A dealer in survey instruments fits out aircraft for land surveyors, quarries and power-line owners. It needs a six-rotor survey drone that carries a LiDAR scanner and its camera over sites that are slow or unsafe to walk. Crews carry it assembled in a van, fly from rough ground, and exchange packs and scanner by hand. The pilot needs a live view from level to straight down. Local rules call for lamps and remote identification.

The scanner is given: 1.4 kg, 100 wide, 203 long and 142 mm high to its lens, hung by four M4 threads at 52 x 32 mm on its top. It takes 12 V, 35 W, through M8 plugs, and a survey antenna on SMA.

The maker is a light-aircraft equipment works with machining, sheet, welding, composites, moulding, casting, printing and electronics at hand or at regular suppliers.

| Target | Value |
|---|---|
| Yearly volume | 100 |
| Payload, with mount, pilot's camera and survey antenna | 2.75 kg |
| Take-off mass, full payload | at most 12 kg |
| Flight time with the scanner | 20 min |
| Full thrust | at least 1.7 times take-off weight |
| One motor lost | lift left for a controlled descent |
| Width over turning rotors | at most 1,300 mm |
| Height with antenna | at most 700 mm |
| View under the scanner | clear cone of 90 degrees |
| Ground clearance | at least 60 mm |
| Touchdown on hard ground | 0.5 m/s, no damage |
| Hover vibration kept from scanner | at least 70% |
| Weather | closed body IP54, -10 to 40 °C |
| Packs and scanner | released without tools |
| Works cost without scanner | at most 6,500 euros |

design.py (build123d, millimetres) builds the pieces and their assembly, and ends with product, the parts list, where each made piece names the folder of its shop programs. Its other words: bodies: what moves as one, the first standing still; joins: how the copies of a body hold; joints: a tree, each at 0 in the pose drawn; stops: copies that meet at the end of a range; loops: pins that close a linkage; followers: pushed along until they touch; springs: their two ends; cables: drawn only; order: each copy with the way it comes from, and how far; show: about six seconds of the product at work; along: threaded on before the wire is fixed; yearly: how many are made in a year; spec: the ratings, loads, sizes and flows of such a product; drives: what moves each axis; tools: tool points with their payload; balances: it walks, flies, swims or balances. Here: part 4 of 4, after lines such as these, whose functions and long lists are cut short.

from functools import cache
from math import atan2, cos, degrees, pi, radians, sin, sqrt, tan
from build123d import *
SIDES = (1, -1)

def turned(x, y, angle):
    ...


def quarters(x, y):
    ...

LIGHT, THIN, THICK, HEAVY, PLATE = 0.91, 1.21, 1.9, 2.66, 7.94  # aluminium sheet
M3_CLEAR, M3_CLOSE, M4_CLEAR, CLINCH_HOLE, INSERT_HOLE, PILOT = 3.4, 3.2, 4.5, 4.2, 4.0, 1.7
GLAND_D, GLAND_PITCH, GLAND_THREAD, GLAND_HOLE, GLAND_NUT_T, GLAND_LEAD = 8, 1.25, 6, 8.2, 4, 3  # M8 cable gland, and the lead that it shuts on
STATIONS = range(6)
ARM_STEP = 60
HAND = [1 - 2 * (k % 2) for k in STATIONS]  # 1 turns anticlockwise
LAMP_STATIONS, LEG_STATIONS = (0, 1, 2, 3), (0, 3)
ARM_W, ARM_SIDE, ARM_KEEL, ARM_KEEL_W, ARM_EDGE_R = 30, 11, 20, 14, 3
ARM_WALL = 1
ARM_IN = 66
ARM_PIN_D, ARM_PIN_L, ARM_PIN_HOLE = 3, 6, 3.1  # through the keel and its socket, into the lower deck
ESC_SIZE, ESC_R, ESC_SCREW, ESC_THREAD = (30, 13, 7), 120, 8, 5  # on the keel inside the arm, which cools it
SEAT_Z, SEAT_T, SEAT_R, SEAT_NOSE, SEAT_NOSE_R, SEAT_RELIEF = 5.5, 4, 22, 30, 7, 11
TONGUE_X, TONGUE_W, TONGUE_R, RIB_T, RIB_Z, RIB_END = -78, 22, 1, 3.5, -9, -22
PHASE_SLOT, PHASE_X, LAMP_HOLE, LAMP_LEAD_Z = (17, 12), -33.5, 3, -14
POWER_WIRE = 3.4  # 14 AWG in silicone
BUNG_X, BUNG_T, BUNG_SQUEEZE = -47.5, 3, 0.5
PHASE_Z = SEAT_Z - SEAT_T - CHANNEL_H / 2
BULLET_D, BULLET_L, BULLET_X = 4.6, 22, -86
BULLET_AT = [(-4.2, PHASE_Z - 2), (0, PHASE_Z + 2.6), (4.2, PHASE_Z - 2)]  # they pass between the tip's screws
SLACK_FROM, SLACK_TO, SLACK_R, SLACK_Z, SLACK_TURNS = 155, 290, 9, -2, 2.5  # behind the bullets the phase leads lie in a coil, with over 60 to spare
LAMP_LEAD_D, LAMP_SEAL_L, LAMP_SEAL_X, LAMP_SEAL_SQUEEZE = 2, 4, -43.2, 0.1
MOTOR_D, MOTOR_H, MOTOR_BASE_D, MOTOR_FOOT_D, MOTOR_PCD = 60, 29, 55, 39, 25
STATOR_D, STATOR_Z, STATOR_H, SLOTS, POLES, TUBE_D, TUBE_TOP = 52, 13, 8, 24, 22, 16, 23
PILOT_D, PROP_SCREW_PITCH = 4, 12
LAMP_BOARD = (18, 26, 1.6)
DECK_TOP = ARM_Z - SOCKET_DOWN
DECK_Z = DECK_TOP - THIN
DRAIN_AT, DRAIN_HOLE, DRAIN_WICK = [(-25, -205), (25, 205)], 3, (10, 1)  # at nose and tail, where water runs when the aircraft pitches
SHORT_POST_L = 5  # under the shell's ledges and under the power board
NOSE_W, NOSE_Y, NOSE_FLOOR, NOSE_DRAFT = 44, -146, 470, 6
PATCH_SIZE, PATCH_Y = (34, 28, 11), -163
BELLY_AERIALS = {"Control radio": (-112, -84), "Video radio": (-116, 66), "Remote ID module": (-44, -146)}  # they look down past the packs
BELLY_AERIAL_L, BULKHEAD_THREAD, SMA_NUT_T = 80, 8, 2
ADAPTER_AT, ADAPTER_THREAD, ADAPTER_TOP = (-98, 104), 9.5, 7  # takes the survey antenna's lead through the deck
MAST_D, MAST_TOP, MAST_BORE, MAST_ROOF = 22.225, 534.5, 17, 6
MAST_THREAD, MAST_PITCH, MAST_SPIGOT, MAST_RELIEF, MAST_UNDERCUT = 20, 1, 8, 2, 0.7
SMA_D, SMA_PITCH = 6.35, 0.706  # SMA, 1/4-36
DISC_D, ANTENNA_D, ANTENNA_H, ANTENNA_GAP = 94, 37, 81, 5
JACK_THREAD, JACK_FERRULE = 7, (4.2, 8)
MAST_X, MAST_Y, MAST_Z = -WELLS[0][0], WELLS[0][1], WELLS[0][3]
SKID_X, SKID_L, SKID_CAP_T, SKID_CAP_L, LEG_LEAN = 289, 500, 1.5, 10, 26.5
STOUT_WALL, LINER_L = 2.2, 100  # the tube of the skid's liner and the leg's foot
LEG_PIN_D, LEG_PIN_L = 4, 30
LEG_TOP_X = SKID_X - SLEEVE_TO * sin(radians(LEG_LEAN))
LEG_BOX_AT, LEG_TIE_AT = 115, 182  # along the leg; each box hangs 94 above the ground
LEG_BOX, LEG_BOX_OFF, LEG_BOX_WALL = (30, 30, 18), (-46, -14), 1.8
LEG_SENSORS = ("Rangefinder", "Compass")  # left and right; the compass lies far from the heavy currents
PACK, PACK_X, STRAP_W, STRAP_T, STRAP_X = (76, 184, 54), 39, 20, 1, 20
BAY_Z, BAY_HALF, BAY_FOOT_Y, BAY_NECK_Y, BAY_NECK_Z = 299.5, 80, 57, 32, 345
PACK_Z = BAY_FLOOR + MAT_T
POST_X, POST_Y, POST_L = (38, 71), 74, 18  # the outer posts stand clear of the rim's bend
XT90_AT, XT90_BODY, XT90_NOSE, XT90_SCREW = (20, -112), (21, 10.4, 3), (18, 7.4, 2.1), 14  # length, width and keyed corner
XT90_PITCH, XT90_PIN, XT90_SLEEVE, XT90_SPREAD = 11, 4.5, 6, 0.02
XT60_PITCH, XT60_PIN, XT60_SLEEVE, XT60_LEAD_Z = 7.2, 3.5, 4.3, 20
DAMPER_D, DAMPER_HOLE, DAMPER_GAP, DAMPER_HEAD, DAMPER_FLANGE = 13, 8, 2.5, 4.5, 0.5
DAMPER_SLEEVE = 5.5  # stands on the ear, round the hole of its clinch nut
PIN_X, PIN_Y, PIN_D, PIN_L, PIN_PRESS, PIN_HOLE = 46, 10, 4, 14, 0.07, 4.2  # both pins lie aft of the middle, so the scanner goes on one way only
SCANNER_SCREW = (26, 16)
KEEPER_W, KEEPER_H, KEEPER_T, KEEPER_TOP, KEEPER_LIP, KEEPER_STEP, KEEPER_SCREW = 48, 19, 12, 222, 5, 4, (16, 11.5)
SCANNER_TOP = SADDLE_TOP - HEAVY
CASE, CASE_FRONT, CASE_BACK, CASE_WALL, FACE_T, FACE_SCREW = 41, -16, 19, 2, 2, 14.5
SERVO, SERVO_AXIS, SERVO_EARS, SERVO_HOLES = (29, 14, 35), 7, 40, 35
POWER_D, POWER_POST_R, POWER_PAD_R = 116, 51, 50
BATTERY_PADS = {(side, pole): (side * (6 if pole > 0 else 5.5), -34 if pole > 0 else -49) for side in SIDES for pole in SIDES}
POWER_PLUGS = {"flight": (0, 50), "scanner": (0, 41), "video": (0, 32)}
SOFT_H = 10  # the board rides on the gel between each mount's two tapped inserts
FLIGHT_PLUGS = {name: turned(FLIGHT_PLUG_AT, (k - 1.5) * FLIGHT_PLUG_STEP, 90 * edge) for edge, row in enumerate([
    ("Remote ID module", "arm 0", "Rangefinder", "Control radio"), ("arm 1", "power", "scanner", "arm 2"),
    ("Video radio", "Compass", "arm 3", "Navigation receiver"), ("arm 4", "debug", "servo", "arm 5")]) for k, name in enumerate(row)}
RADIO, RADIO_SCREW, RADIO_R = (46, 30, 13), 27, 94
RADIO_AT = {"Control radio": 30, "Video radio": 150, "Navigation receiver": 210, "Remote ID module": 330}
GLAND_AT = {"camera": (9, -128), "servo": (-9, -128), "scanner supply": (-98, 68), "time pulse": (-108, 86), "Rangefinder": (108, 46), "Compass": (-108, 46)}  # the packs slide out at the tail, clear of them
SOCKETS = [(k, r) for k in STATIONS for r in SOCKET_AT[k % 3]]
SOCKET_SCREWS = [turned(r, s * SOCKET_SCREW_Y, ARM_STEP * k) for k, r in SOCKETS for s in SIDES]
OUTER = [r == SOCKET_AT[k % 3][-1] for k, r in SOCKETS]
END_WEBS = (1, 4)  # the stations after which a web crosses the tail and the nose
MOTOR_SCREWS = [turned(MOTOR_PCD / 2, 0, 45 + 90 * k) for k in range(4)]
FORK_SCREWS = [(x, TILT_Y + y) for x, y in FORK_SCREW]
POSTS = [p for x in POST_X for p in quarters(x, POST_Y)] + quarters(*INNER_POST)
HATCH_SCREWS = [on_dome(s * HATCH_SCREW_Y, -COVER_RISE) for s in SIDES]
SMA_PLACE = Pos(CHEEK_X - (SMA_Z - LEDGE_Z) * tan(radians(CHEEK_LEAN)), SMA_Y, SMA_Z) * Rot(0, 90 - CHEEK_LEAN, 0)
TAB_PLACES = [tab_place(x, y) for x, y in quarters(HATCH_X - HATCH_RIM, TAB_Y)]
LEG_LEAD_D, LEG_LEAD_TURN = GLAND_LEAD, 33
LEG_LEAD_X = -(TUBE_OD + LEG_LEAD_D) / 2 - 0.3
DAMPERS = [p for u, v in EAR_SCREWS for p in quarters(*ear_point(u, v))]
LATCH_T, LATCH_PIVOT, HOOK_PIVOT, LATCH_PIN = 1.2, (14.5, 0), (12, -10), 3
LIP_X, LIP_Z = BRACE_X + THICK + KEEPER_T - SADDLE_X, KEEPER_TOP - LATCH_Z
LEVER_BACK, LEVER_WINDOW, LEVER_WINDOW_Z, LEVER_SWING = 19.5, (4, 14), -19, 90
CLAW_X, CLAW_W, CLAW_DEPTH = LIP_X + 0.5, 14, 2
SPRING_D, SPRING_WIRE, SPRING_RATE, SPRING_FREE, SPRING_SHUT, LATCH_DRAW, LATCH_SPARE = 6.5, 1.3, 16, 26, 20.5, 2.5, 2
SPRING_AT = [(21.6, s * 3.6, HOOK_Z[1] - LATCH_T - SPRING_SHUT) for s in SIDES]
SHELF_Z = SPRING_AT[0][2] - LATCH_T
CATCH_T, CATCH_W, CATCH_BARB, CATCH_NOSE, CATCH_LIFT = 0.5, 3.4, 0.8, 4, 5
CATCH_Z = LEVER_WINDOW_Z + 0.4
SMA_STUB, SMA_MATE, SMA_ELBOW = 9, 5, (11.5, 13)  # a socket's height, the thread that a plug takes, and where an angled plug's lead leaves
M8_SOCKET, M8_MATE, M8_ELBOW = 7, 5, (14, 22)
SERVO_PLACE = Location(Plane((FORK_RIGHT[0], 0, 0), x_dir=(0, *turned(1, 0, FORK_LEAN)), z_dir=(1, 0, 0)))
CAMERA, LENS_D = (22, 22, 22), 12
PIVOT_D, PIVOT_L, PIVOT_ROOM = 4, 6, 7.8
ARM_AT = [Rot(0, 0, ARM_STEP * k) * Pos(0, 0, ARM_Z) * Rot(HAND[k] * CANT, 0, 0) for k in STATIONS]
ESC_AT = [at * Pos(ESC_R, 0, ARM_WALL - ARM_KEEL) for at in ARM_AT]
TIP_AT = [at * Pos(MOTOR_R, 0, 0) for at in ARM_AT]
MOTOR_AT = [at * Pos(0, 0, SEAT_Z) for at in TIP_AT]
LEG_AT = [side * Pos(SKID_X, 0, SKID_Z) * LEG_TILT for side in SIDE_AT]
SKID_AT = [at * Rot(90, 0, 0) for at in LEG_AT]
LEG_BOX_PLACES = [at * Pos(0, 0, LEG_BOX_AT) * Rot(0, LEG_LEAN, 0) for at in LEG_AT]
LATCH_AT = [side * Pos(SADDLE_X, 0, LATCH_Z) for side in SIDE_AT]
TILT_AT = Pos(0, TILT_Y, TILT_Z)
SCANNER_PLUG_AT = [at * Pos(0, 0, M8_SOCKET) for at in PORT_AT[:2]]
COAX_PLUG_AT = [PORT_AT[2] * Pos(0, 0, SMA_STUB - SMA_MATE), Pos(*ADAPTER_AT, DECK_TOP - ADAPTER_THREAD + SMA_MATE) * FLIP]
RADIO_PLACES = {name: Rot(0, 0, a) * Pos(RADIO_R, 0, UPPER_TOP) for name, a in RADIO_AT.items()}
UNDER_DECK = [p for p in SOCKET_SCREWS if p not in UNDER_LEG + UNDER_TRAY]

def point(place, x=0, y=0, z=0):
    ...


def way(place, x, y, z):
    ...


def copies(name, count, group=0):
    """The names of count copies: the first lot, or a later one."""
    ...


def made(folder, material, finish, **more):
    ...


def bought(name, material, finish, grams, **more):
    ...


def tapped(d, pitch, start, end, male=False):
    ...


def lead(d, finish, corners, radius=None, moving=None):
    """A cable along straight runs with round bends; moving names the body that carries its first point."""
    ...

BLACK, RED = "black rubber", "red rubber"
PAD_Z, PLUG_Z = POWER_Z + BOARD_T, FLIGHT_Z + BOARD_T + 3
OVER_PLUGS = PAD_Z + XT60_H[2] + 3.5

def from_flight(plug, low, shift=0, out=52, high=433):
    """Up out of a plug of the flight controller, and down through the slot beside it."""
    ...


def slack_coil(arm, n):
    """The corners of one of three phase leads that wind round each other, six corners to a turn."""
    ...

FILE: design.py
def arm_leads(k):
    arm, tip, esc, flat = ARM_AT[k], TIP_AT[k], ESC_AT[k], Rot(0, 0, ARM_STEP * k)
    end, middle, cup, keel = ESC_SIZE[0] / 2, ESC_SIZE[2] / 2, PAD_Z + XT60_LEAD_Z, ARM_WALL + LAMP_LEAD_D - ARM_KEEL

    def into_arm(shift):
        start = from_flight(f"arm {k}", OVER_PLUGS, shift)
        across = turned(*start[-1][:2], -ARM_STEP * k)[1]
        return [*start, point(flat, ARM_IN + 8, 0.25 * across, OVER_PLUGS)]

    leads = [lead(POWER_WIRE, colour, [point(flat, POWER_PAD_R + XT60_SLEEVE / 2, y, cup), point(flat, ARM_IN + 6, y, cup), point(esc, -end - 10, y, middle), point(esc, -end, y, middle)])
             for y, colour in ((XT60_PITCH / 2, RED), (-XT60_PITCH / 2, BLACK))]
    leads.append(lead(2, "white rubber", [*into_arm(-1.1), point(esc, -4, 0, 22), point(esc, -4, 0, ESC_SIZE[2])]))
    for n, bullet in enumerate(BULLET_AT, -1):
        y = n * (POWER_WIRE + 0.05)
        leads.append(lead(POWER_WIRE, BLACK, [point(esc, end, y, middle), point(esc, end + 6, y, middle), *slack_coil(arm, n), point(tip, BULLET_X - 6, *bullet), point(tip, BULLET_X + BULLET_L + 4, *bullet),
                                              point(tip, BUNG_X - 4, y, PHASE_Z), point(tip, -37, y, PHASE_Z), point(tip, -28, y, 9), point(tip, -17, y, SEAT_Z + STATOR_Z - 2.4)]))
    if k in LAMP_STATIONS:
        leads.append(lead(LAMP_LEAD_D, BLACK, [*into_arm(1.1), point(arm, 115, 10, 2), point(arm, 140, 10.5, -10), point(arm, SLACK_FROM + 5, 5, keel), point(arm, SLACK_TO, 5, keel), point(tip, TONGUE_X - 6, 0, LAMP_LEAD_Z),
                                               point(tip, -39, 0, LAMP_LEAD_Z), point(tip, -31, 0, LAMP_LEAD_Z - 3), point(tip, -22, 0, LAMP_LEAD_Z), point(tip, -LAMP_BOARD[2] / 2, 0, LAMP_LEAD_Z)]))
    return leads


def battery_leads(s):
    x, y = s * XT90_AT[0], XT90_AT[1]
    leads = []
    for pole, colour in zip(SIDES, (RED, BLACK)):
        pin, dz = x + s * pole * XT90_PITCH / 2, 3.2 * pole
        leads.append(lead(5.2, BLACK, [(s * 68, -PACK[1] / 2, 342 + dz), (s * 86, -120, 338 + dz), (s * 70, -146, 328 + dz), (pin, y - 1 + pole, 318 + dz), (pin, y, DECK_TOP - 18)], 30))
        px, py = BATTERY_PADS[s, pole]
        leads.append(lead(5.2, colour, [(pin, y, DECK_TOP + 7), (pin, y, 392 + 4 * pole), (px, -76, 392 + 4 * pole), (px, py, 392 + 4 * pole), (px, py, PAD_Z)]))
    return leads


def leg_lead(n):
    s, leg, box = SIDES[n], LEG_AT[n], LEG_BOX_PLACES[n]
    top, (gx, gy), along = LEG_BOX_OFF[1] + LEG_BOX[2] / 2 - LEG_BOX_WALL, GLAND_AT[LEG_SENSORS[n]], turned(LEG_LEAD_X, 0, LEG_LEAD_TURN)
    down = from_flight(LEG_SENSORS[n], OVER_PLUGS + 1)
    return lead(LEG_LEAD_D, BLACK, [point(box, LEG_BOX_OFF[0], 0, top), point(box, LEG_BOX_OFF[0], 0, top + 12), point(leg, *along, LEG_BOX_AT + 30), point(leg, *along, LEG_TIE_AT + 14),
                                    point(leg, -34, s * 22, LEG_TIE_AT + 45), point(leg, -14, s * 20, 300), (gx, gy, 333), (gx, gy, 388), (s * 60, 34, OVER_PLUGS + 1), *down[::-1]], 14)


def radio_lead(name):
    x, y = FLIGHT_PLUGS[name]
    top = point(RADIO_PLACES[name], -8, 0, RADIO[2])
    return lead(3.2, "grey rubber", [(x, y, PLUG_Z), (x, y, 438), (*top[:2], 438), top])


def to_radio(name, high, y=0):
    top = point(RADIO_PLACES[name], 6, y, RADIO[2])
    return [(*top[:2], high), top]


def belly_lead(name, high, *over, y=0):
    """Up from an aerial under the deck, past the upper deck's edge, to its radio."""
    at = BELLY_AERIALS[name]
    return lead(2.6, BLACK, [(*at, DECK_Z + BULKHEAD_THREAD), (*at, 420), *over, *to_radio(name, high, y)])


def to_scanner(gland, high, plug):
    """Down through its gland, and in a slack loop under the brace to a plug on the scanner's back."""
    x, y = GLAND_AT[gland]
    end = point(plug, -M8_ELBOW[1], 0, M8_ELBOW[0])
    return [(x, y, high), (x, y, 270), (x + 4, y + 3, end[2] - 6), (end[0] - 25, end[1], end[2]), end]


COAX_ENDS = [point(at, -SMA_ELBOW[1], 0, SMA_ELBOW[0]) for at in COAX_PLUG_AT]
VIDEO_TOP, VIDEO_CAMERA = (point(RADIO_PLACES["Video radio"], 0, y, RADIO[2]) for y in (10.8, 14))  # both in one plug
CABLES = [
    *[c for k in STATIONS for c in arm_leads(k)],
    *[c for s in SIDES for c in battery_leads(s)],
    *[leg_lead(n) for n in range(2)],
    *[radio_lead(name) for name in RADIO_AT],
    lead(3, "grey rubber", [*from_flight("power", 398, 0, 55, 435), (*POWER_PLUGS["flight"], PAD_Z + 6)]),
    lead(3.2, BLACK, [(*POWER_PLUGS["video"], PAD_Z + 6), (*POWER_PLUGS["video"], 396), (-52, 17, 396), (-52, 17, 444), (*VIDEO_TOP[:2], 444), VIDEO_TOP]),
    lead(GLAND_LEAD, BLACK, [(*POWER_PLUGS["scanner"], PAD_Z + 6), (*POWER_PLUGS["scanner"], 401), (-36, 30, 401), (-58, 40, 399), *to_scanner("scanner supply", 392, SCANNER_PLUG_AT[0])], 20),
    lead(GLAND_LEAD, BLACK, [(*FLIGHT_PLUGS["scanner"], PLUG_Z), (*FLIGHT_PLUGS["scanner"], 440), *to_scanner("time pulse", 436, SCANNER_PLUG_AT[1])], 16),
    # The mast's lead lies in a loop, so that the shell can be lifted before it is unplugged
    lead(2.6, BLACK, [(MAST_X, MAST_Y, MAST_TOP + THIN - JACK_THREAD - JACK_FERRULE[1]), (MAST_X, MAST_Y, 422), (-5, 140, 422), (-5, 95, 422), (*ADAPTER_AT, 424), (*ADAPTER_AT, DECK_TOP + ADAPTER_TOP)], 14),
    lead(2.6, BLACK, [COAX_ENDS[1], (COAX_ENDS[1][0] - 12, *COAX_ENDS[1][1:]), (-122, 100, 250), (-110, 96, 176), (-60, *COAX_ENDS[0][1:]), COAX_ENDS[0]], 14),
    belly_lead("Control radio", 454, (-98, -66, 454), y=-14),
    belly_lead("Video radio", 436, (-108, 63, 436), y=-12),
    belly_lead("Remote ID module", 440, (-34, -136, 442)),
    lead(2.6, BLACK, [(0, PATCH_Y, NOSE_FLOOR), (0, PATCH_Y, 440), *to_radio("Navigation receiver", 440)]),
    lead(2.6, BLACK, [point(SMA_PLACE, 0, 0, -BULKHEAD_THREAD), point(SMA_PLACE, 0, 0, -20), *to_radio("Control radio", 436, 14)]),
    lead(GLAND_LEAD, BLACK, [point(TILT_AT, 0, CASE_FRONT + FACE_T + CAMERA[2], -6), point(TILT_AT, 0, 34, -6), (8, -168, 275), (6, -100, 277), (3, -100, 318), (*GLAND_AT["camera"], 332), (*GLAND_AT["camera"], 396), (0, -100, 404),
                      (0, -92, 448), (*VIDEO_CAMERA[:2], 448), VIDEO_CAMERA], 24, "forward camera"),
    lead(GLAND_LEAD, BLACK, [point(TILT_AT * SERVO_PLACE, SERVO[0] - SERVO_AXIS, 0, -20), point(TILT_AT * SERVO_PLACE, 50, 0, -20), (-30, -152, 337), (*GLAND_AT["servo"], 334), (*GLAND_AT["servo"], 392), (-6, -104, 400), (-6, -100, 434),
                    (*FLIGHT_PLUGS["servo"], 434), (*FLIGHT_PLUGS["servo"], PLUG_Z)]),
]

# The rated payload is all that is added to the bare platform: scanner, mount, forward camera and survey antenna, 2.1 kg as drawn
# In aluminium the platform weighs 7.8 kg, 0.7 more than in carbon, and drives and gear are sized for that with the whole payload
# The legs are stiff, so a touchdown at 0.5 m/s on hard ground gives 8 g. The gear also bears 1 m/s with each skid on its two ends:
# 88 N m is then 85 MPa in the lined skid, and 69 N m is 62 MPa in the leg's foot, against 96 beside a weld
PAYLOAD_KG, PACK_KG, TAKE_OFF_KG, LANDING_G, FULL_THRUST = 2.75, 1.62, 10.5, 8, 34
LANDING_LOAD = round(LANDING_G * 9.81 * TAKE_OFF_KG / 2)
MOTOR = "brushless outrunner motor 5208, 400 KV, 24N22P, 22.2 V, 35 A, 750 W, sensorless"
SCANNER = "LiDAR scanner 70.4 deg with inertial navigation and 20 MP camera, 12 V 35 W"
SERVO_NAME = "mini servo 17 g with potentiometer, metal gears, 5 V, 0.3 N m"
LATCH = (f"draw latch 92 x 17, stainless, 500 N, with lever stop, safety catch and a claw on two compression springs {SPRING_WIRE} x {SPRING_D}, "
         f"free length {SPRING_FREE}, {SPRING_RATE} N/mm, 11 active coils, ground")
DAMPER = f"silicone gel isolator bushing M3, {DAMPER_D} across, 4 N/mm, with flanged stainless sleeve {DAMPER_SLEEVE} x {M3_CLOSE}"
GLAND = "miniature cable gland M8 x 1.25, cable 2 to 4 mm, nylon, IP68, with sealing ring and locknut"
XT90 = "XT90 panel socket with slit pins and captive nuts, 90 A, 120 A in bursts"
XT90_PLUG = "XT90 anti-spark plug, 90 A, 120 A in bursts"
XT60, XT60_PLUG = "XT60 board socket, upright, 30 A, 60 A in bursts", "XT60 plug, angled, with slit pins, 30 A, 60 A in bursts"
PROPELLER = "carbon propeller 15 x 7, {}, balanced to 1 g mm, 4 pilot and two M3 at 12"
AERIAL = "sealed SMA bulkhead socket with 2.4 GHz stub aerial and nut"
AL, AL_SHEET, STEEL = "aluminium 6061-T6", "aluminium 5052-H32", "stainless steel"
ANODISED, GLOSS, NYLON, GREY = "black anodised", "#1b1c1f paint", "#202124 plastic", "#8f99a3 paint"
YELLOW, BLADE_GREY, GEAR = "#e6b012 paint", "#4a4d51 plastic", "#262b2a paint"
SCREWS = {
    "ISO7380 M3x4": ["Soft mount screw, nylon patch"], "ISO7380 M3x5": ["Controller screw, thread lock"], f"ISO2338 {ARM_PIN_D}x{ARM_PIN_L}": ["Arm pin"],
    "ISO7380 M3x6": ["Shell screw, nylon patch", "Upper deck screw, thread lock", "Lower deck screw, thread lock", "Web screw, thread lock", "Socket screw, nylon patch", "Latch screw, thread lock", "Board screw, nylon patch",
                     "Radio screw, nylon patch", "Foot screw, nylon patch"],
    "ISO7380 M3x8": ["Tray screw, thread lock", "Tip screw, thread lock", "Motor screw, thread lock", "Post screw, thread lock", "Fork screw, nylon patch", "Lid screw, nylon patch"],
    "ISO7380 M3x12": ["Cover screw, nylon patch"], "ISO7380 M3x14": ["Damper screw, thread lock"], "ISO4762 M3x10": ["Hub screw, thread lock"], "ISO4762 M3x14": ["Leg flange screw, thread lock"],
    "ISO7380 M4x8": ["Scanner screw, thread lock"], "ISO4762 M3x12": ["Keeper screw, thread lock"], "ISO10642 M3x35": ["Lamp screw, nylon patch"],
    "TAPPING 2.2x9.5": ["Face screw", "Servo screw", "Fork cover screw"], "TAPPING 2.2x13": ["Clamp screw", "Box screw"], "CLINCH M3": ["Deck nut", "Ear nut", "Keeper nut", "Latch nut", "Radio nut"],
    f"STANDOFF M3x{POST_L}": ["Payload post"], f"STANDOFF M3x{SHORT_POST_L}": ["Board post", "Shell post"],
}
DARK_SCREWS = ("Tip screw, thread lock", "Lamp screw, nylon patch", "Keeper screw, thread lock", "Clamp screw")
ROTOR_NAMES = ("left rotor", "rear left rotor", "rear right rotor", "right rotor", "front right rotor", "front left rotor")
PROPELLERS = [f"Propeller {'CCW' if HAND[k] > 0 else 'CW'}-{k // 2 + 1}" for k in STATIONS]
TURNING = ("Motor bell", "Motor magnet ring", "Motor shaft", "Motor circlip")
SCANNER_PARTS = [f"{name}-1" for name in ("Scanner chassis", "Scanner front shell", "Scanner top", "Scanner window", "Scanner laser head", "Scanner navigation unit", "Scanner logger", "Scanner button",
                                         "Survey camera body", "Survey camera hood", "Survey camera lens")]
SCANNER_PARTS += copies("Scanner cap", 2) + ["Scanner antenna socket-1"] + copies("Scanner spare socket", 2) + copies("Scanner socket", 2)
SIDE_NAMES, BRACES = ("left", "right"), ("Payload brace-1", "Mirrored payload brace-1")
WELL_INSERTS = [*copies("Well insert", 2), "Mirrored well insert-1", "Mast well insert-1"]
ABOVE, BELOW = [0, 0, 1], [0, 0, -1]


def numbered(names):
    """Gives each name in a row its copy's number."""
    return [f"{name}-{names[:j + 1].count(name)}" for j, name in enumerate(names)]


ARMS = numbered(["Side arm" if k in LEG_STATIONS else "Arm" for k in STATIONS])
ARM_PLUGS = numbered(["Arm plug" if k in LAMP_STATIONS else "Front arm plug" for k in STATIONS])
ARM_SOCKETS = numbered(["Outer socket" if outer else "Arm socket" for outer in OUTER])
WEBS = numbered(["End web" if k in END_WEBS else "Side web" for k in STATIONS])
LEGS = copies("Leg", 2)
SPRUNG = [[f"Latch claw-{k + 1}", f"Latch hook-{k + 1}", *copies("Latch spring", 2, k)] for k in range(2)]


def put(names, source=None, travel=30, **more):
    return {"put": [names] if isinstance(names, str) else names, **({"from": source, "travel": travel} if source else {}), **more}


def arm_groups(k):
    """Each arm is built aside, with all that it carries but its propeller."""
    at, n = ARM_AT[k], k + 1
    out, back, up, down = (way(at, *v) for v in ((1, 0, 0), (-1, 0, 0), (0, 0, 1), (0, 0, -1)))
    own = [(j + 1, r) for j, (station, r) in enumerate(SOCKETS) if station == k]
    steps = [put(ARMS[k]), put(f"Collar seal-{n}", back, 150), *[put(ARM_SOCKETS[j - 1], back, r - ARM_IN + 10) for j, r in own[::-1]], put([f"Arm pin-{j}" for j, _ in own], down, 10),
             put(f"Speed controller-{n}", back, 80), put(copies("Controller screw, thread lock", 2, k), down), put(f"Edge trim-{n}", back, 10),
             put(f"@tip {n}", out, 60), *[put(name, way(at, 0, s, 0)) for name, s in zip(copies("Tip screw, thread lock", 2, k), SIDES)],
             put([f"{name}-{n}" for name in ("Motor base", "Motor stator", "Motor winding", *TURNING)] + copies("Motor bearing", 2, k), up), put(copies("Motor screw, thread lock", 4, k), down),
             # The motor is plugged in under its seat; bullets and slack are pushed back into the arm, and the bung follows
             put(copies("Phase bullet", 3, k), path=[way(at, 52, 0, 0), way(at, 0, 0, -20)]), put(f"Tip bung-{n}", path=[way(at, 27, 0, 0), way(at, 0, 0, -20)])]
    if k in LAMP_STATIONS:
        steps += [put(f"Lamp lead seal-{n}", out, 8), *[put(f"Lamp {name}-{n}", down, 40) for name in ("hood", "window", "board", "cap")], put(copies("Lamp screw, nylon patch", 2, k), down, 45)]
    return [{"group": f"tip {n}", "steps": [put(f"Tip mount-{n}"), put(ARM_PLUGS[k], back, 60)]}, {"group": f"arm {n}", "steps": steps}]


def leg_steps(k):
    at, n = LEG_AT[k], k + 1
    top, out, inward, aft = (way(at, *v) for v in ((0, 0, 1), (1, 0, 0), (-1, 0, 0), (0, 1, 0)))
    return [{"group": f"leg socket {n}", "steps": [put(f"Leg flange-{n}"), put(f"Leg sleeve-{n}", BELOW)]},
            {"group": f"leg {n}", "steps": [put(f"Skid-{n}"), put(f"Leg foot-{n}", top), put(f"Skid liner-{n}", way(SKID_AT[k], 0, 0, -1), SKID_L / 2 + LINER_L), put(LEGS[k], top, 60),
                                            *[put(name, way(SKID_AT[k], 0, 0, s)) for name, s in zip(copies("Skid cap", 2, k), SIDES)], put(f"@leg socket {n}", top, 70), put(f"Leg pin-{n}", [0, -1, 0], 35)]},
            put(f"@leg {n}", BELOW), put(copies("Leg flange screw, thread lock", 4, k), BELOW),
            # The clamp goes on the finished leg from the side; a box and its sensor are one spare, held by two screws
            put(f"Leg clamp-{n}", inward), put(f"Clamp cap-{n}", out), put(copies("Clamp screw", 2, k), out),
            {"group": f"leg box {n}", "steps": [put(f"Leg box-{n}"), put(f"{LEG_SENSORS[k]}-1", BELOW)]},
            put(f"@leg box {n}", inward), put(copies("Box screw", 2, k), aft), put(f"Cable tie-{n}", in_place="tied")]


def cross_group(k):
    own = [j + 1 for j, (x, y) in enumerate(DAMPERS) if y * SIDES[k] > 0]
    return {"group": f"cross plate {k + 1}", "steps": [put(f"Cross plate-{k + 1}"), *[put([f"Payload damper-{j}", f"Damper sleeve-{j}"], ABOVE, 10) for j in own],
                                                      put([f"Damper ring-{j}" for j in own], BELOW, 10)]}


def on_side(name, k):
    """The copies that belong to the dampers of one brace."""
    return [f"{name}-{j + 1}" for j, (x, y) in enumerate(DAMPERS) if x * SIDES[k] > 0]


def brace_group(k):
    n, out, inward = k + 1, [SIDES[k], 0, 0], [-SIDES[k], 0, 0]
    return {"group": f"brace {n}", "steps": [put(BRACES[k]), put(on_side("Ear nut", k), BELOW, 5), put(copies("Keeper nut", 2, k), inward, 5), put(f"Latch keeper-{n}", out), put(copies("Keeper screw, thread lock", 2, k), out)]}


def latch_joints(k):
    at, side = LATCH_AT[k], SIDE_NAMES[k]
    lever, hook = (point(at, x, 0, z) for x, z in (LATCH_PIVOT, HOOK_PIVOT))
    return [{"name": f"{side} catch", "type": "hinge", "on": "frame", "moves": f"{side} latch catch", "at": point(at, LATCH_T, 0, CATCH_Z), "axis": way(at, 0, -1, 0), "range": [0, CATCH_LIFT], "flexes": f"Latch catch-{k + 1}"},
            {"name": f"{side} latch", "type": "hinge", "on": "frame", "moves": f"{side} latch lever", "at": lever, "axis": way(at, 0, -1, 0), "range": [0, LEVER_SWING],
             "after": {f"{side} catch": CATCH_LIFT}, "holds_by": [f"Latch catch-{k + 1}", f"Latch lever-{k + 1}"]},
            {"name": f"{side} hook", "type": "hinge", "on": f"{side} latch lever", "moves": f"{side} latch hook", "at": hook, "axis": way(at, 0, 1, 0)},
            {"name": f"{side} claw", "type": "slide", "on": f"{side} latch hook", "moves": f"{side} latch claw", "at": point(at, CLAW_X, 0, SHELF_Z), "axis": ABOVE, "range": [-LATCH_DRAW, LATCH_SPARE]}]


ORDER = [
    put("Lower deck-1"), put(copies("Deck nut", len(FORK_SCREWS)), ABOVE), put(copies("Board post", 4), BELOW), put(copies("Cable gland", len(GLAND_AT)), BELOW), put(copies("Gland nut", len(GLAND_AT)), ABOVE),
    put(["Foot gasket-1", "Vent patch-1", "Heat pad-1", *copies("Drain wick", 2)], ABOVE),
    # All soldering is done on the bench: the board goes in with its six sockets, and with the two battery sockets on their leads
    {"group": "power board", "steps": [put("Power board-1"), *[put([f"Arm power socket-{k + 1}", *copies("Arm power sleeve", 2, k)], ABOVE, 10) for k in STATIONS]]},
    put("@power board", ABOVE), *[put([f"Battery socket-{k + 1}", *copies("Socket contact", 2, k)], ABOVE) for k in range(2)],
    put(copies("Socket screw, nylon patch", 4), BELOW), put(copies("Board screw, nylon patch", 4), ABOVE),
    put(copies("Belly aerial", 3), BELOW), put("Deck adapter-1", ABOVE), put(copies("Bulkhead nut", 3), ABOVE), put("Bulkhead nut-4", BELOW),
    *[group for k in STATIONS for group in arm_groups(k)],
    # Arms and webs are screwed into a ring on a stand that has the deck's pin holes, where a driver reaches the screws from the middle
    {"group": "arm ring", "steps": [*[step for k in STATIONS for step in (put(f"@arm {k + 1}", ABOVE, 60), put(WEBS[k], ABOVE, 45))],
                                    *[put(copies("Web screw, thread lock", 4, k), way(ARM_AT[k], -1, 0, 0), 8) for k in STATIONS]]},
    put("@arm ring", ABOVE, 50), put(copies("Lower deck screw, thread lock", len(UNDER_DECK)), BELOW), *[put([f"Arm power plug-{k + 1}", *copies("Arm power pin", 2, k)], ABOVE, 15) for k in STATIONS],
    {"group": "upper deck", "steps": [put("Upper deck-1"), put(copies("Radio nut", 8), BELOW), put(copies("Shell post", 4), BELOW), put(copies("Soft mount", 4), ABOVE), put(copies("Soft mount screw, nylon patch", 4), BELOW)]},
    put("@upper deck", ABOVE), put(copies("Upper deck screw, thread lock", len(SOCKET_SCREWS)), ABOVE),
    put("Flight controller board-1", ABOVE), put("Flight controller lid-1", ABOVE), put(copies("Lid screw, nylon patch", 4), ABOVE), put([f"{name}-1" for name in RADIO_AT], ABOVE), put(copies("Radio screw, nylon patch", 8), ABOVE),
    *[step for k in range(2) for step in leg_steps(k)],
    {"group": "bay", "steps": [put("Battery tray-1"), put(copies("Payload post", len(POSTS)), ABOVE), put("Battery mat-1", ABOVE, 65), put(copies("Lip pad", 2), [0, 1, 0], 10)]}, put("@bay", BELOW), put(copies("Tray screw, thread lock", 4), BELOW),
    {"group": "camera", "steps": [put("Camera case-1"), put("Pivot insert-1", [1, 0, 0]), put("Forward camera-1", [0, -1, 0]), put("Camera face-1", [0, -1, 0]), put(copies("Face screw", 4), [0, -1, 0])]},
    {"group": "camera head", "steps": [put("Camera fork-1"), put("@camera", [0, -1, 0], 50), put(["Tilt servo-1", "Tilt servo horn-1"], [-1, 0, 0]), put(copies("Servo screw", 2), [-1, 0, 0]),
                                       *[put(name, [1, 0, 0]) for name in ("Pivot screw, thread lock-1", "Fork cover-1", "Fork cover screw-1")]]},
    put("@camera head", BELOW), put(copies("Fork screw, nylon patch", 3), BELOW),
    # Cross plates and braces are screwed together aside, where a driver reaches the dampers from above
    *[group(k) for group in (cross_group, brace_group) for k in range(2)],
    {"group": "payload frame", "steps": [put("@brace 1"), put("@cross plate 1", ABOVE), put("@cross plate 2", ABOVE), put(on_side("Damper screw, thread lock", 0), ABOVE),
                                         put("@brace 2", BELOW), put(on_side("Damper screw, thread lock", 1), ABOVE)]},
    put("@payload frame", BELOW), put(copies("Post screw, thread lock", len(POSTS)), BELOW),
    {"group": "saddle", "steps": [put("Scanner saddle-1"), put(copies("Locating pin", 2), BELOW, 16), *[put(copies("Latch nut", 2, k), [-SIDES[k], 0, 0], 5) for k in range(2)], put(copies("Seat pad", 2), ABOVE)]},
    {"group": "scanner", "steps": [put(SCANNER_PARTS), put("@saddle", ABOVE, 100), put(copies("Scanner screw, thread lock", 4), ABOVE)]},
    # The scanner is lifted onto its pins; each latch is hooked over its keeper, screwed on while it is open, and shut
    put("@scanner", BELOW, 45),
    *[step for k, s in enumerate(SIDES) for step in (put([f"Latch {name}-{k + 1}" for name in ("base", "lever", "catch")] + SPRUNG[k], path=[[0, 0, CLAW_DEPTH + 1], [30 * s, 0, 0]]),
                                                     put(copies("Latch screw, thread lock", 2, k), [s, 0, 0]))],
    put([*copies("Scanner plug", 2), "Coax plug-1"], [0, 1, 0], 15), put("Coax plug-2", BELOW, 15),
    {"group": "shell", "steps": [
        put("Body shell-1"), put(WELL_INSERTS, BELOW, 45), *[put(name, way(at, 0, 0, 1)) for name, at in zip(copies("Cover nut", 2), HATCH_SCREWS)], put("Cover gasket-1", ABOVE), put("Patch antenna-1", ABOVE),
        put(copies("Shell foot", 2), BELOW), put(copies("Foot insert", 2), BELOW, 10), put("Side aerial-1", way(SMA_PLACE, 0, 0, 1)), put("Aerial nut-1", way(SMA_PLACE, 0, 0, -1), 12),
        put("Mast-1", ABOVE, 50), put("Mast nut-1", BELOW), put("Ground disc-1", ABOVE), put("Antenna jack-1", ABOVE), put("Survey antenna-1", ABOVE), put(copies("Backing washer", 4), BELOW, 10)]},
    put("@shell", ABOVE, 90), put(copies("Sealing washer", 6)[2:], ABOVE), put(copies("Shell screw, nylon patch", 4), ABOVE), put(copies("Foot screw, nylon patch", 2), BELOW),
    # The shell's leads are plugged in through the open hatch, and the cover goes on last
    {"group": "cover", "steps": [put("Top cover-1"), *[put(name, way(at, 0, 0, -1)) for name, at in zip(copies("Cover tab", 4), TAB_PLACES)]]},
    put("@cover", path=[[0, 0, 20], [40, -60, 60]]), *[put(name, way(at, 0, 0, 1)) for kind in ("Sealing washer", "Cover screw, nylon patch") for name, at in zip(copies(kind, 2), HATCH_SCREWS)],
    put(copies("Battery", 2), [0, 1, 0], 200), put(copies("Battery strap", 2), in_place="tied"), *[put([f"Battery plug-{k + 1}", *copies("Plug contact", 2, k)], BELOW, 15) for k in range(2)],
    *[step for k in STATIONS for up in [way(ARM_AT[k], 0, 0, 1)] for step in (put(PROPELLERS[k], up), put(f"Hub washer-{k + 1}", up), put(copies("Hub screw, thread lock", 2, k), up))],
]

JOINS = [
    # Sockets are bonded on bare lands of the arm, and pinned. Tube, sockets and tip mount are one spare; motor, controller and lamp unscrew from it
    *[join for j, (k, r) in enumerate(SOCKETS) for join in ([ARM_SOCKETS[j], ARMS[k], "glue"], [f"Arm pin-{j + 1}", ARM_SOCKETS[j], "press"])],
    *[[name, ARMS[k], "glue"] for k in STATIONS for name in (ARM_PLUGS[k], f"Edge trim-{k + 1}", f"Collar seal-{k + 1}")],
    *[[name, f"Tip mount-{k + 1}", "glue"] for k in STATIONS for name in (ARM_PLUGS[k], f"Tip bung-{k + 1}")],
    *[[f"Lamp lead seal-{k + 1}", ARM_PLUGS[k], "press"] for k in LAMP_STATIONS],
    # TIG, the skid on a copper mandrel that keeps its bore round; both weldments are painted before they are bonded
    *[join for n in (1, 2) for join in ([f"Leg foot-{n}", f"Skid-{n}", "weld"], [f"Leg sleeve-{n}", f"Leg flange-{n}", "weld"])],
    *[[f"{name}-{n}", leg, how] for n, leg in enumerate(LEGS, 1) for name, how in (("Leg sleeve", "glue"), ("Leg foot", "glue"), ("Leg clamp", "clamp"), ("Clamp cap", "clamp"), ("Cable tie", "tie"))],
    *[[f"{a}-{n}", f"{b}-{n}", how] for n in (1, 2) for a, b, how in (("Skid liner", "Skid", "glue"), ("Leg pin", "Leg sleeve", "press"), ("Battery strap", "Battery", "tie"))],
    *[[f"{name}-1", f"Leg box-{n + 1}", "glue"] for n, name in enumerate(LEG_SENSORS)],
    *[[name, f"Skid-{n // 2 + 1}", "glue"] for n, name in enumerate(copies("Skid cap", 4))],
    *[[name, "Battery tray-1", "tie"] for name in copies("Battery strap", 2)],  # closed by hook and loop
    # Nuts and posts clinch themselves into the sheet
    *[[name, "Lower deck-1", "press"] for name in copies("Deck nut", len(FORK_SCREWS)) + copies("Board post", 4)],
    *[[name, "Upper deck-1", "press"] for name in copies("Radio nut", 8) + copies("Shell post", 4)],
    *[[name, "Battery tray-1", "press"] for name in copies("Payload post", len(POSTS))],
    *[[name, BRACES[k], "press"] for k in range(2) for name in on_side("Ear nut", k) + copies("Keeper nut", 2, k)],
    *[[name, "Scanner saddle-1", "press"] for name in copies("Latch nut", 4) + copies("Locating pin", 2)],
    *[[name, "Scanner saddle-1", "glue"] for name in copies("Seat pad", 2)],
    *[[name, "Body shell-1", "crimp"] for name in copies("Cover nut", 2)],
    *[[name, other, how] for name in copies("Cover tab", 4) for other, how in (("Top cover-1", "glue"), ("Body shell-1", "snap"))],
    *[[name, "Body shell-1", "glue"] for name in copies("Backing washer", 4) + copies("Shell foot", 2) + WELL_INSERTS],
    ["Mast-1", "Mast well insert-1", "glue"],  # bedded in neutral silicone, which seals the well and locks the nut
    *[[name, "Power board-1", "solder"] for name in copies("Arm power sleeve", 12)],
    # Sprung contacts, which a hand pulls apart
    *[[pin, sleeve, "press"] for pin, sleeve in zip(copies("Socket contact", 4) + copies("Arm power pin", 12), copies("Plug contact", 4) + copies("Arm power sleeve", 12))],
    *[[name, "Lower deck-1", "glue"] for name in ("Foot gasket-1", "Vent patch-1", "Heat pad-1", *copies("Drain wick", 2))],
    *[[name, "Lower deck-1", "glue"] for name in copies("Battery socket", 2)],  # bedded in neutral silicone, which keeps splashes out
    *[[name, "Battery tray-1", "glue"] for name in ("Battery mat-1", *copies("Lip pad", 2))], ["Cover gasket-1", "Body shell-1", "glue"], ["Patch antenna-1", "Body shell-1", "glue"],
    ["Forward camera-1", "Camera face-1", "glue"], ["Tilt servo horn-1", "Camera case-1", "glue"],
    ["Pivot insert-1", "Camera case-1", "press"], *[[f"Foot insert-{n}", f"Shell foot-{n}", "press"] for n in (1, 2)],  # set with heat
]

product = {
    "name": "Survey hexacopter with LiDAR",
    "yearly": 100,
    "pieces": {
        "Lower deck": made("lower_deck", AL, ANODISED),
        "Upper deck": made("upper_deck", AL, ANODISED),
        "Body shell": made("body_shell", "PC", GLOSS),
        "Top cover": made("top_cover", "PC", "#2b2d31 paint"),
        "Cover tab": made("cover_tab", "PA12", NYLON, flexible=True),
        "Well insert": made("well_insert", "PA12", NYLON),
        "Mirrored well insert": made("mirrored_well_insert", "PA12", NYLON),
        "Mast well insert": made("mast_well_insert", "PA12", NYLON),
        "Shell foot": made("shell_foot", "PA12", NYLON),
        "Collar seal": made("collar_seal", "foam", "black foam"),
        "Arm": made("arm", "aluminium 6063-T6", GLOSS),
        "Side arm": made("side_arm", "aluminium 6063-T6", GLOSS),
        "Arm socket": made("arm_socket", AL, ANODISED),
        "Outer socket": made("outer_socket", AL, ANODISED),
        "Side web": made("side_web", AL_SHEET, ANODISED),
        "End web": made("end_web", AL_SHEET, ANODISED),
        "Tip mount": made("tip_mount", AL, ANODISED),
        "Arm plug": made("arm_plug", "PA12", NYLON),
        "Front arm plug": made("front_arm_plug", "PA12", NYLON),
        "Tip bung": made("tip_bung", "foam", "black foam"),
        "Hub washer": made("hub_washer", AL, ANODISED),
        "Lamp hood": made("lamp_hood", "PA12", NYLON),
        "Lamp window": made("lamp_window", "PC", "clear"),
        "Lamp cap": made("lamp_cap", "PA12", NYLON),
        "Lamp board": made("lamp_board", "FR4", "green"),
        "Leg flange": made("leg_flange", AL, GLOSS),
        "Leg sleeve": made("leg_sleeve", AL, GLOSS),
        "Leg": made("leg", AL, GEAR),
        "Leg foot": made("leg_foot", AL, GEAR),

        "Skid": made("skid", AL, GEAR),
        "Skid liner": made("skid_liner", AL, "aluminium"),
        "Skid cap": made("skid_cap", "PA6", "#262b2a plastic"),
        "Leg box": made("leg_box", "PA12", NYLON),
        "Leg clamp": made("leg_clamp", "PA12", NYLON),
        "Clamp cap": made("clamp_cap", "PA12", NYLON),
        "Battery tray": made("battery_tray", AL_SHEET, "#3d4145 paint"),
        "Battery mat": made("battery_mat", "foam", "black foam"),
        "Cross plate": made("cross_plate", AL, "#5c666b paint"),
        "Payload brace": made("payload_brace", AL_SHEET, GREY),
        "Mirrored payload brace": made("mirrored_payload_brace", AL_SHEET, GREY),
        "Scanner saddle": made("scanner_saddle", AL_SHEET, GREY),
        "Seat pad": made("seat_pad", "PA12", NYLON),
        "Latch keeper": made("latch_keeper", AL, ANODISED),
        "Camera fork": made("camera_fork", "PA12", NYLON),
        "Fork cover": made("fork_cover", "PA12", NYLON),
        "Camera case": made("camera_case", "PA12", NYLON),
        "Camera face": made("camera_face", "PA12", "#303236 plastic"),
        "Mast": made("mast", AL, ANODISED, threads=[tapped(MAST_THREAD, MAST_PITCH, (0, 0, -MAST_SPIGOT), (0, 0, -MAST_RELIEF), True),
                                                     tapped(SMA_D, SMA_PITCH, (0, 0, MAST_TOP - MAST_Z), (0, 0, MAST_TOP - MAST_Z - MAST_ROOF))]),
        "Ground disc": made("ground_disc", AL, "aluminium"),
        "Power board": made("power_board", "FR4", "green"),
        "Flight controller board": made("flight_board", "FR4", "green"),
        "Flight controller lid": made("flight_lid", "PA12", NYLON),
        "Motor base": bought(MOTOR, "aluminium 7075", "#c08a3e anodised", 20, threads=[tapped(3, 0.5, (x, y, 0), (x, y, 5)) for x, y in MOTOR_SCREWS]),
        "Motor stator": bought(MOTOR, "electrical steel", "steel", 46),
        "Motor winding": bought(MOTOR, "copper", "copper", 30),
        "Motor bearing": bought(MOTOR, "bearing steel", "steel", 2.5),
        "Motor bell": bought(MOTOR, "aluminium 7075", ANODISED, 12, threads=[tapped(3, 0.5, (s * PROP_SCREW_PITCH / 2, 0, MOTOR_H), (s * PROP_SCREW_PITCH / 2, 0, MOTOR_H - 5)) for s in SIDES]),
        "Motor magnet ring": bought(MOTOR, "steel and neodymium", "#26272b paint", 27),
        "Motor shaft": bought(MOTOR, STEEL, "steel", 6),
        "Motor circlip": bought(MOTOR, STEEL, "steel", 0.2),
        "Propeller CCW": bought(PROPELLER.format("anticlockwise"), "carbon fibre laminate", BLADE_GREY, 24),
        "Propeller CW": bought(PROPELLER.format("clockwise"), "carbon fibre laminate", BLADE_GREY, 24),
        "Speed controller": bought("brushless speed controller 45 A, 6S, 22.2 V, coated, on a tapped heat plate", "aluminium", "black plastic", 9,
                                   threads=[tapped(3, 0.5, (s * ESC_SCREW, 0, 0), (s * ESC_SCREW, 0, ESC_THREAD)) for s in SIDES]),
        "Phase bullet": bought("bullet connector pair 3.5, sleeved, 45 A", "brass", "black plastic", 1.3),
        "Arm power socket": bought(XT60, "PA6", "#e0b020 plastic", 1.3),
        "Arm power sleeve": bought(XT60, "brass", "gold", 1.2),
        "Arm power plug": bought(XT60_PLUG, "PA6", "#e0b020 plastic", 1.3),
        "Arm power pin": bought(XT60_PLUG, "brass", "gold", 1.1),
        "Edge trim": bought("rubber edge trim for 1 mm sheet, 2.6 x 3.3, cut to length", "rubber EPDM", BLACK, 0.8),
        "Battery": bought("lithium-polymer battery pack 6S, 22.2 V 12 Ah, with protection board and thermistor", "lithium-polymer", "#25262a plastic", round(1000 * PACK_KG)),
        "Battery strap": bought("hook-and-loop strap 20 x 550", "fabric", "black fabric", 8, flexible=True),
        "Lip pad": bought("self-adhesive foam pad 20 x 10 x 2", "foam", "black foam", 0.1),
        "Battery socket": bought(XT90, "PA6", "#e0b020 plastic", 4, threads=[tapped(3, 0.5, (s * XT90_SCREW, 0, 0), (s * XT90_SCREW, 0, 3.5)) for s in SIDES]),
        "Battery plug": bought(XT90_PLUG, "PA6", "black plastic", 3),
        "Socket contact": bought(XT90, "brass", "gold", 2),
        "Plug contact": bought(XT90_PLUG, "brass", "gold", 3),
        "Rangefinder": bought("laser rangefinder module, 5 V 0.5 W, serial", "ABS", "black plastic", 7),
        "Compass": bought("three-axis compass module, potted, 5 V 0.2 W, serial", "ABS", "black plastic", 9),
        "Cable tie": bought("cable tie 2.5 x 160, nylon, 80 N", "PA6", "black plastic", 0.3, flexible=True),
        "Payload damper": bought(DAMPER, "silicone", BLACK, 0.6),
        "Damper sleeve": bought(DAMPER, STEEL, "blackened steel", 1.6),
        "Damper ring": bought(f"silicone gel rebound ring {DAMPER_D} x {DAMPER_SLEEVE} x {DAMPER_GAP}", "silicone", BLACK, 0.3),
        "Locating pin": bought(f"headed locating pin {PIN_D} x {PIN_L} with knurled neck, stainless", STEEL, "steel", 1.5),
        "Latch base": bought(LATCH, STEEL, "stainless steel", 9),
        "Latch lever": bought(LATCH, STEEL, "stainless steel", 10),
        "Latch hook": bought(LATCH, STEEL, "stainless steel", 11),
        "Latch claw": bought(LATCH, "stainless spring steel 301", "stainless steel", 6),
        "Latch spring": bought(LATCH, "stainless spring steel 301", "stainless steel", 2.2),
        "Latch catch": bought(LATCH, "stainless spring steel 301", "stainless steel", 0.5, flexible=True),
        "Leg pin": bought(f"slotted spring pin ISO 8752 {LEG_PIN_D} x {LEG_PIN_L}, stainless", STEEL, "steel", 1.8),
        "Scanner chassis": bought(SCANNER, "aluminium", "#26272b paint", 230),
        "Scanner front shell": bought(SCANNER, "ASA", YELLOW, 40),
        "Scanner top": bought(SCANNER, "aluminium", YELLOW, 50, threads=[tapped(4, 0.7, (x, y, 0), (x, y, -8)) for x, y in quarters(*SCANNER_SCREW)]),
        "Scanner window": bought(SCANNER, "glass", "clear", 12),
        "Scanner laser head": bought(SCANNER, "aluminium", "aluminium", 498),
        "Scanner navigation unit": bought(SCANNER, "FR4", "green plastic", 60),
        "Scanner logger": bought(SCANNER, "aluminium", "grey paint", 200),
        "Scanner button": bought(SCANNER, "ASA", YELLOW, 1),
        "Scanner cap": bought(SCANNER, "rubber EPDM", BLACK, 1),
        "Scanner antenna socket": bought(SCANNER, "brass", "gold", 2, threads=[tapped(SMA_D, SMA_PITCH, (0, 0, 2), (0, 0, SMA_STUB), True)]),
        "Scanner spare socket": bought(SCANNER, "brass", "gold", 2),
        "Scanner socket": bought(SCANNER, "brass", "nickel", 4, threads=[tapped(8, 1, (0, 0, M8_SOCKET), (0, 0, M8_SOCKET - M8_MATE - 1))]),
        "Scanner plug": bought("circular cable plug M8 A, angled, with knurled coupling ring: 4 pins for the supply, 3 for the time pulse, 3 A a pin", "TPU", "black plastic", 7,
                               threads=[tapped(8, 1, (0, 0, 0), (0, 0, -M8_MATE), True)]),
        "Coax plug": bought("SMA crimp plug, angled, 50 ohm", "brass", "gold", 4, threads=[tapped(SMA_D, SMA_PITCH, (0, 0, 0), (0, 0, SMA_MATE))]),
        "Survey camera body": bought(SCANNER, "aluminium", "#26272b paint", 150),
        "Survey camera hood": bought(SCANNER, "ASA", YELLOW, 85),
        "Survey camera lens": bought(SCANNER, "aluminium and glass", "#8a8d92 paint", 70),
        "Forward camera": bought("video camera module 22 x 22 with M12 lens, 12 V 1 W", "ABS", "black plastic", 14),
        "Tilt servo": bought(SERVO_NAME, "PC", "#2f9be0 plastic", 16),
        "Tilt servo horn": bought(SERVO_NAME, "PA6", "white plastic", 1),
        "Pivot screw, thread lock": bought(f"shoulder screw {PIVOT_D} x {PIVOT_L}, M3, stainless", STEEL, "steel", 1.6, threads=[tapped(3, 0.5, (0, 0, -PIVOT_L), (0, 0, -PIVOT_L - 4), True)]),
        "Pivot insert": {"bought": "INSERT M3x4"},
        "Foot insert": {"bought": "INSERT M3x6"},
        "Mast nut": bought("thin panel nut M20x1, hexagon 24, aluminium", "aluminium", "aluminium", 2, threads=[tapped(MAST_THREAD, MAST_PITCH, (0, 0, 0), (0, 0, -4))]),
        "Antenna jack": bought("sealed SMA jack, front mount, 1/4-36, crimped on 400 of RG316 with an MMCX plug, 50 ohm", "brass", "gold", 6,
                               threads=[tapped(SMA_D, SMA_PITCH, (0, 0, 0), (0, 0, -JACK_THREAD), True), tapped(SMA_D, SMA_PITCH, (0, 0, ANTENNA_GAP), (0, 0, ANTENNA_GAP + 6), True)]),
        "Deck adapter": bought("sealed bulkhead adapter, MMCX to SMA, 50 ohm", "brass", "gold", 3, threads=[tapped(SMA_D, SMA_PITCH, (0, 0, 0), (0, 0, -ADAPTER_THREAD), True)]),
        "Belly aerial": bought("sealed bulkhead dipole aerial, 2.4 and 5.7 GHz, 80 long, 1/4-36", "brass", BLACK, 7, threads=[tapped(SMA_D, SMA_PITCH, (0, 0, 0), (0, 0, -BULKHEAD_THREAD), True)]),
        "Bulkhead nut": bought("thin panel nut 1/4-36, hexagon 9", "brass", "gold", 0.6, threads=[tapped(SMA_D, SMA_PITCH, (0, 0, 0), (0, 0, -SMA_NUT_T))]),
        "Survey antenna": bought("helical GNSS antenna, L1 and L2, SMA", "ASA", "#1b1c1f plastic", 30, threads=[tapped(SMA_D, SMA_PITCH, (0, 0, 0), (0, 0, 7))]),
        "Patch antenna": bought("GNSS patch antenna 34 x 28, self-adhesive", "ASA", "#2b2d31 plastic", 18),
        "Side aerial": bought(AERIAL, "brass", "gold", 7, threads=[tapped(SMA_D, SMA_PITCH, (0, 0, 0), (0, 0, -BULKHEAD_THREAD), True)]),
        "Aerial nut": bought(AERIAL, "brass", "gold", 0.6, threads=[tapped(SMA_D, SMA_PITCH, (0, 0, 0), (0, 0, -SMA_NUT_T))]),
        "Control radio": bought("control and telemetry radio 2.4 GHz with two aerial ports, 5 V 2 W, cased", "ABS", "black plastic", 22),
        "Video radio": bought("video transmitter 5.7 GHz, 12 V 4 W, cased", "ABS", "black plastic", 26),
        "Navigation receiver": bought("GNSS receiver, 5 V 0.5 W, cased", "ABS", "black plastic", 20),
        "Remote ID module": bought("remote identification transmitter, 5 V 0.3 W, cased", "ABS", "black plastic", 14),
        "Soft mount": bought(f"silicone gel buffer mount 8 x {SOFT_H} M3, two tapped holes, 0.25 N/mm", "silicone", BLACK, 1.3, threads=[tapped(3, 0.5, (0, 0, 0), (0, 0, 3.8)), tapped(3, 0.5, (0, 0, SOFT_H), (0, 0, SOFT_H - 3.8))]),
        "Cover gasket": bought("soft EPDM foam tape 3.5 x 1.2, self-adhesive", "foam", "black foam", 1.5),
        "Foot gasket": bought("soft EPDM foam tape 6 x 1.2, self-adhesive", "foam", "black foam", 2.4),
        "Vent patch": bought("vent membrane 19 on a self-adhesive polyester ring, IP67", "PET", "white plastic", 0.1),
        "Heat pad": bought("soft thermal pad 70 x 30 x 4, 3 W/m K, self-adhesive", "silicone", "grey rubber", 18),
        "Cover nut": bought("blind rivet nut M3, flat head, sheet 0.5-2, aluminium", "aluminium", "aluminium", 0.4, threads=[tapped(3, 0.5, (0, 0, -5.3), (0, 0, -9))]),
        "Sealing washer": {"bought": "NYLON M3", "finish": "black plastic"},
        "Backing washer": bought("large washer DIN 9021 M3, 9 x 0.8, stainless", STEEL, "steel", 0.35),
        "Cable gland": bought(GLAND, "PA6", "black plastic", 1.3, threads=[tapped(GLAND_D, GLAND_PITCH, (0, 0, 0), (0, 0, -GLAND_THREAD), True)]),
        "Gland nut": bought(GLAND, "PA6", "black plastic", 0.3, threads=[tapped(GLAND_D, GLAND_PITCH, (0, 0, 0), (0, 0, -GLAND_NUT_T))]),
        "Lamp lead seal": bought(f"single-wire seal, silicone, for a {LAMP_HOLE} hole and a {LAMP_LEAD_D} lead", "silicone", BLACK, 0.03),
        "Drain wick": bought(f"polyester felt pad {DRAIN_WICK[0]} x {DRAIN_WICK[1]} with a self-adhesive rim", "felt", "black fabric", 0.03),
        **{name: {"bought": size, "material": STEEL, "finish": "blackened steel" if name in DARK_SCREWS else "stainless steel"} for size, names in SCREWS.items() for name in names},
    },
    "bodies": {
        "frame": ["Lower deck-1"],
        **{ROTOR_NAMES[k]: [*(f"{name}-{k + 1}" for name in (*TURNING, "Hub washer")), PROPELLERS[k], *copies("Hub screw, thread lock", 2, k)] for k in STATIONS},
        "forward camera": ["Camera case-1", "Camera face-1", "Forward camera-1", "Pivot insert-1", "Pivot screw, thread lock-1", "Tilt servo horn-1", *copies("Face screw", 4)],
        **{f"{side} latch {name}": [f"Latch {name}-{k + 1}"] for k, side in enumerate(SIDE_NAMES) for name in ("lever", "claw", "catch")},
        **{f"{side} latch hook": SPRUNG[k][1:] for k, side in enumerate(SIDE_NAMES)},
    },
    "joins": JOINS,
    "joints": [
        *[{"name": ROTOR_NAMES[k], "type": "hinge", "on": "frame", "moves": ROTOR_NAMES[k], "at": point(MOTOR_AT[k], 0, 0, MOTOR_H / 2), "axis": way(MOTOR_AT[k], 0, 0, 1)} for k in STATIONS],
        {"name": "camera tilt", "type": "hinge", "on": "frame", "moves": "forward camera", "at": point(TILT_AT), "axis": [1, 0, 0], "range": [-20, 90]},
        *[joint for k in range(2) for joint in latch_joints(k)],
    ],
    "stops": [{"joint": f"{side} latch", "at": at, "between": [f"Latch lever-{k + 1}", f"Latch base-{k + 1}"]} for k, side in enumerate(SIDE_NAMES) for at in (0, LEVER_SWING)]
             + [{"joint": f"{side} claw", "at": at, "between": SPRUNG[k][:2]} for k, side in enumerate(SIDE_NAMES) for at in (-LATCH_DRAW, LATCH_SPARE)],
    "followers": [{"joint": f"{side} claw", "between": [f"Latch claw-{k + 1}", f"Latch keeper-{k + 1}"], "toward": -1} for k, side in enumerate(SIDE_NAMES)],
    "springs": [{"copy": name, "from": [f"{side} latch claw", point(LATCH_AT[k], x, y, z)], "to": [f"{side} latch hook", point(LATCH_AT[k], x, y, z + SPRING_SHUT)]}
                for k, side in enumerate(SIDE_NAMES) for name, (x, y, z) in zip(SPRUNG[k][2:], SPRING_AT)],
    # As the lever opens, each hook rises along its keeper: first the springs relax, and then the claw lifts off
    "loops": [{"between": ["frame", f"{side} latch claw"], "type": "slot", "at": point(LATCH_AT[k], LIP_X - KEEPER_LIP / 2, 0, LIP_Z), "axis": [0, 1, 0], "along": ABOVE} for k, side in enumerate(SIDE_NAMES)],
    # 400 rpm/V gives 0.024 N m an ampere: 19 A lasting, 34 A while a rotor speeds up
    # Each propeller lifts 16 N at 4800 rpm and 0.33 N m, and 34 N at 7000 rpm and 0.7 N m, which takes 30 A and 21.3 V with the drop in winding, leads and packs:
    # 1.92 times the weight with the rated payload, and 1.86 times on 21 V
    "drives": [
        *[{"joint": ROTOR_NAMES[k], "by": [f"Motor stator-{k + 1}", f"Motor magnet ring-{k + 1}"], "rated": 0.45, "peak": 0.8, "speed": 42000} for k in STATIONS],
        {"joint": "camera tilt", "by": ["Tilt servo-1", "Tilt servo horn-1"], "rated": 0.1, "peak": 0.3, "speed": 400},
    ],
    "tools": [{"on": "Battery tray-1", "at": [0, 0, BAY_Z], "payload_kg": PAYLOAD_KG}],  # amid the posts
    "balances": True,  # it flies
    # 22.2 V: two 12 Ah packs in parallel, each with its own protection, charged and fitted as a pair; about 62 A in hover with this scanner, 69 A at full payload and 180 A in bursts; 10 AWG through one keyed XT90 each to the power board
    #   each motor: its own 45 A speed controller in the arm's root, fed by a 14 AWG pair from an XT60 on the board; three phase leads, with bullets at the tip; no brake or encoder, as the controller senses the phases
    # 12 V 5 A: step-down converter on the power board; scanner (3 A) behind a 4 A fuse, by the lead to its M8 plug; video radio behind a 1 A fuse, and from it the forward camera
    # 5 V 1 A, flight: a converter of its own on the power board; processor, control radio and navigation receiver; the auxiliary rail stands by for it through a diode
    # 5 V 3 A, auxiliary: step-down converter, behind a 3 A fuse on its output; tilt servo (1.2 A stalled), four lamps, rangefinder, compass and remote ID module
    #   each 5 V plug of the flight controller has its own resettable fuse, so a short in one lead leaves the processor running
    #   the flight controller also gives each speed controller's throttle line, on which speed and current come back, and the scanner's time pulse
    # Coaxial leads: survey antenna to the deck adapter, and on to the scanner; patch antenna to navigation receiver; control radio to the side aerial and to a belly aerial, whichever hears better;
    #   video radio and remote ID module to a belly aerial each
    # Failsafe: if the control link is lost, the flight controller keeps the rotors running, hovers, flies home and lands; on low packs or with no fix it lands where it is
    # Stop: the motors stop only when disarmed on the ground, or by the transmitter's guarded motor cut; pulling the two battery plugs isolates the aircraft
    "cables": CABLES,
    "order": ORDER,
    "show": [
        {"move": {ROTOR_NAMES[k]: 360 * HAND[k] for k in STATIONS}, "seconds": 1.5},
        {"move": {**{ROTOR_NAMES[k]: 1440 * HAND[k] for k in STATIONS}, "camera tilt": 80}, "seconds": 2, "steady": True},
        {"move": {**{ROTOR_NAMES[k]: 2880 * HAND[k] for k in STATIONS}, "camera tilt": 0}, "seconds": 2.5, "steady": True},
    ],
    "spec": {"grams": 9000, "volts": 22.2, "watts": 1300, "run_hours": 0.33, "use": "outdoor", "rpm": 4800, "loads": [
        {"on": "Tip mount-1", "newtons": FULL_THRUST, "way": ABOVE, "at": point(MOTOR_AT[0])},
        {"on": "Scanner saddle-1", "newtons": round(LANDING_G * 9.81 * PAYLOAD_KG), "way": BELOW, "at": [0, 0, SCANNER_TOP]},
        *[{"on": name, "newtons": round(LANDING_G * 9.81 * PACK_KG), "way": BELOW, "at": [s * PACK_X, 0, PACK_Z + PACK[2]]} for name, s in zip(copies("Battery", 2), SIDES)],
        # In a landing the ground pushes up under each skid, and the aircraft's mass pushes down as hard on each leg
        {"on": "Skid-1", "newtons": LANDING_LOAD, "way": ABOVE, "at": [SKID_X, 0, 0]},
        {"on": "Leg flange-1", "newtons": LANDING_LOAD, "way": BELOW, "at": [LEG_TOP_X, 0, DECK_Z]}]},
}
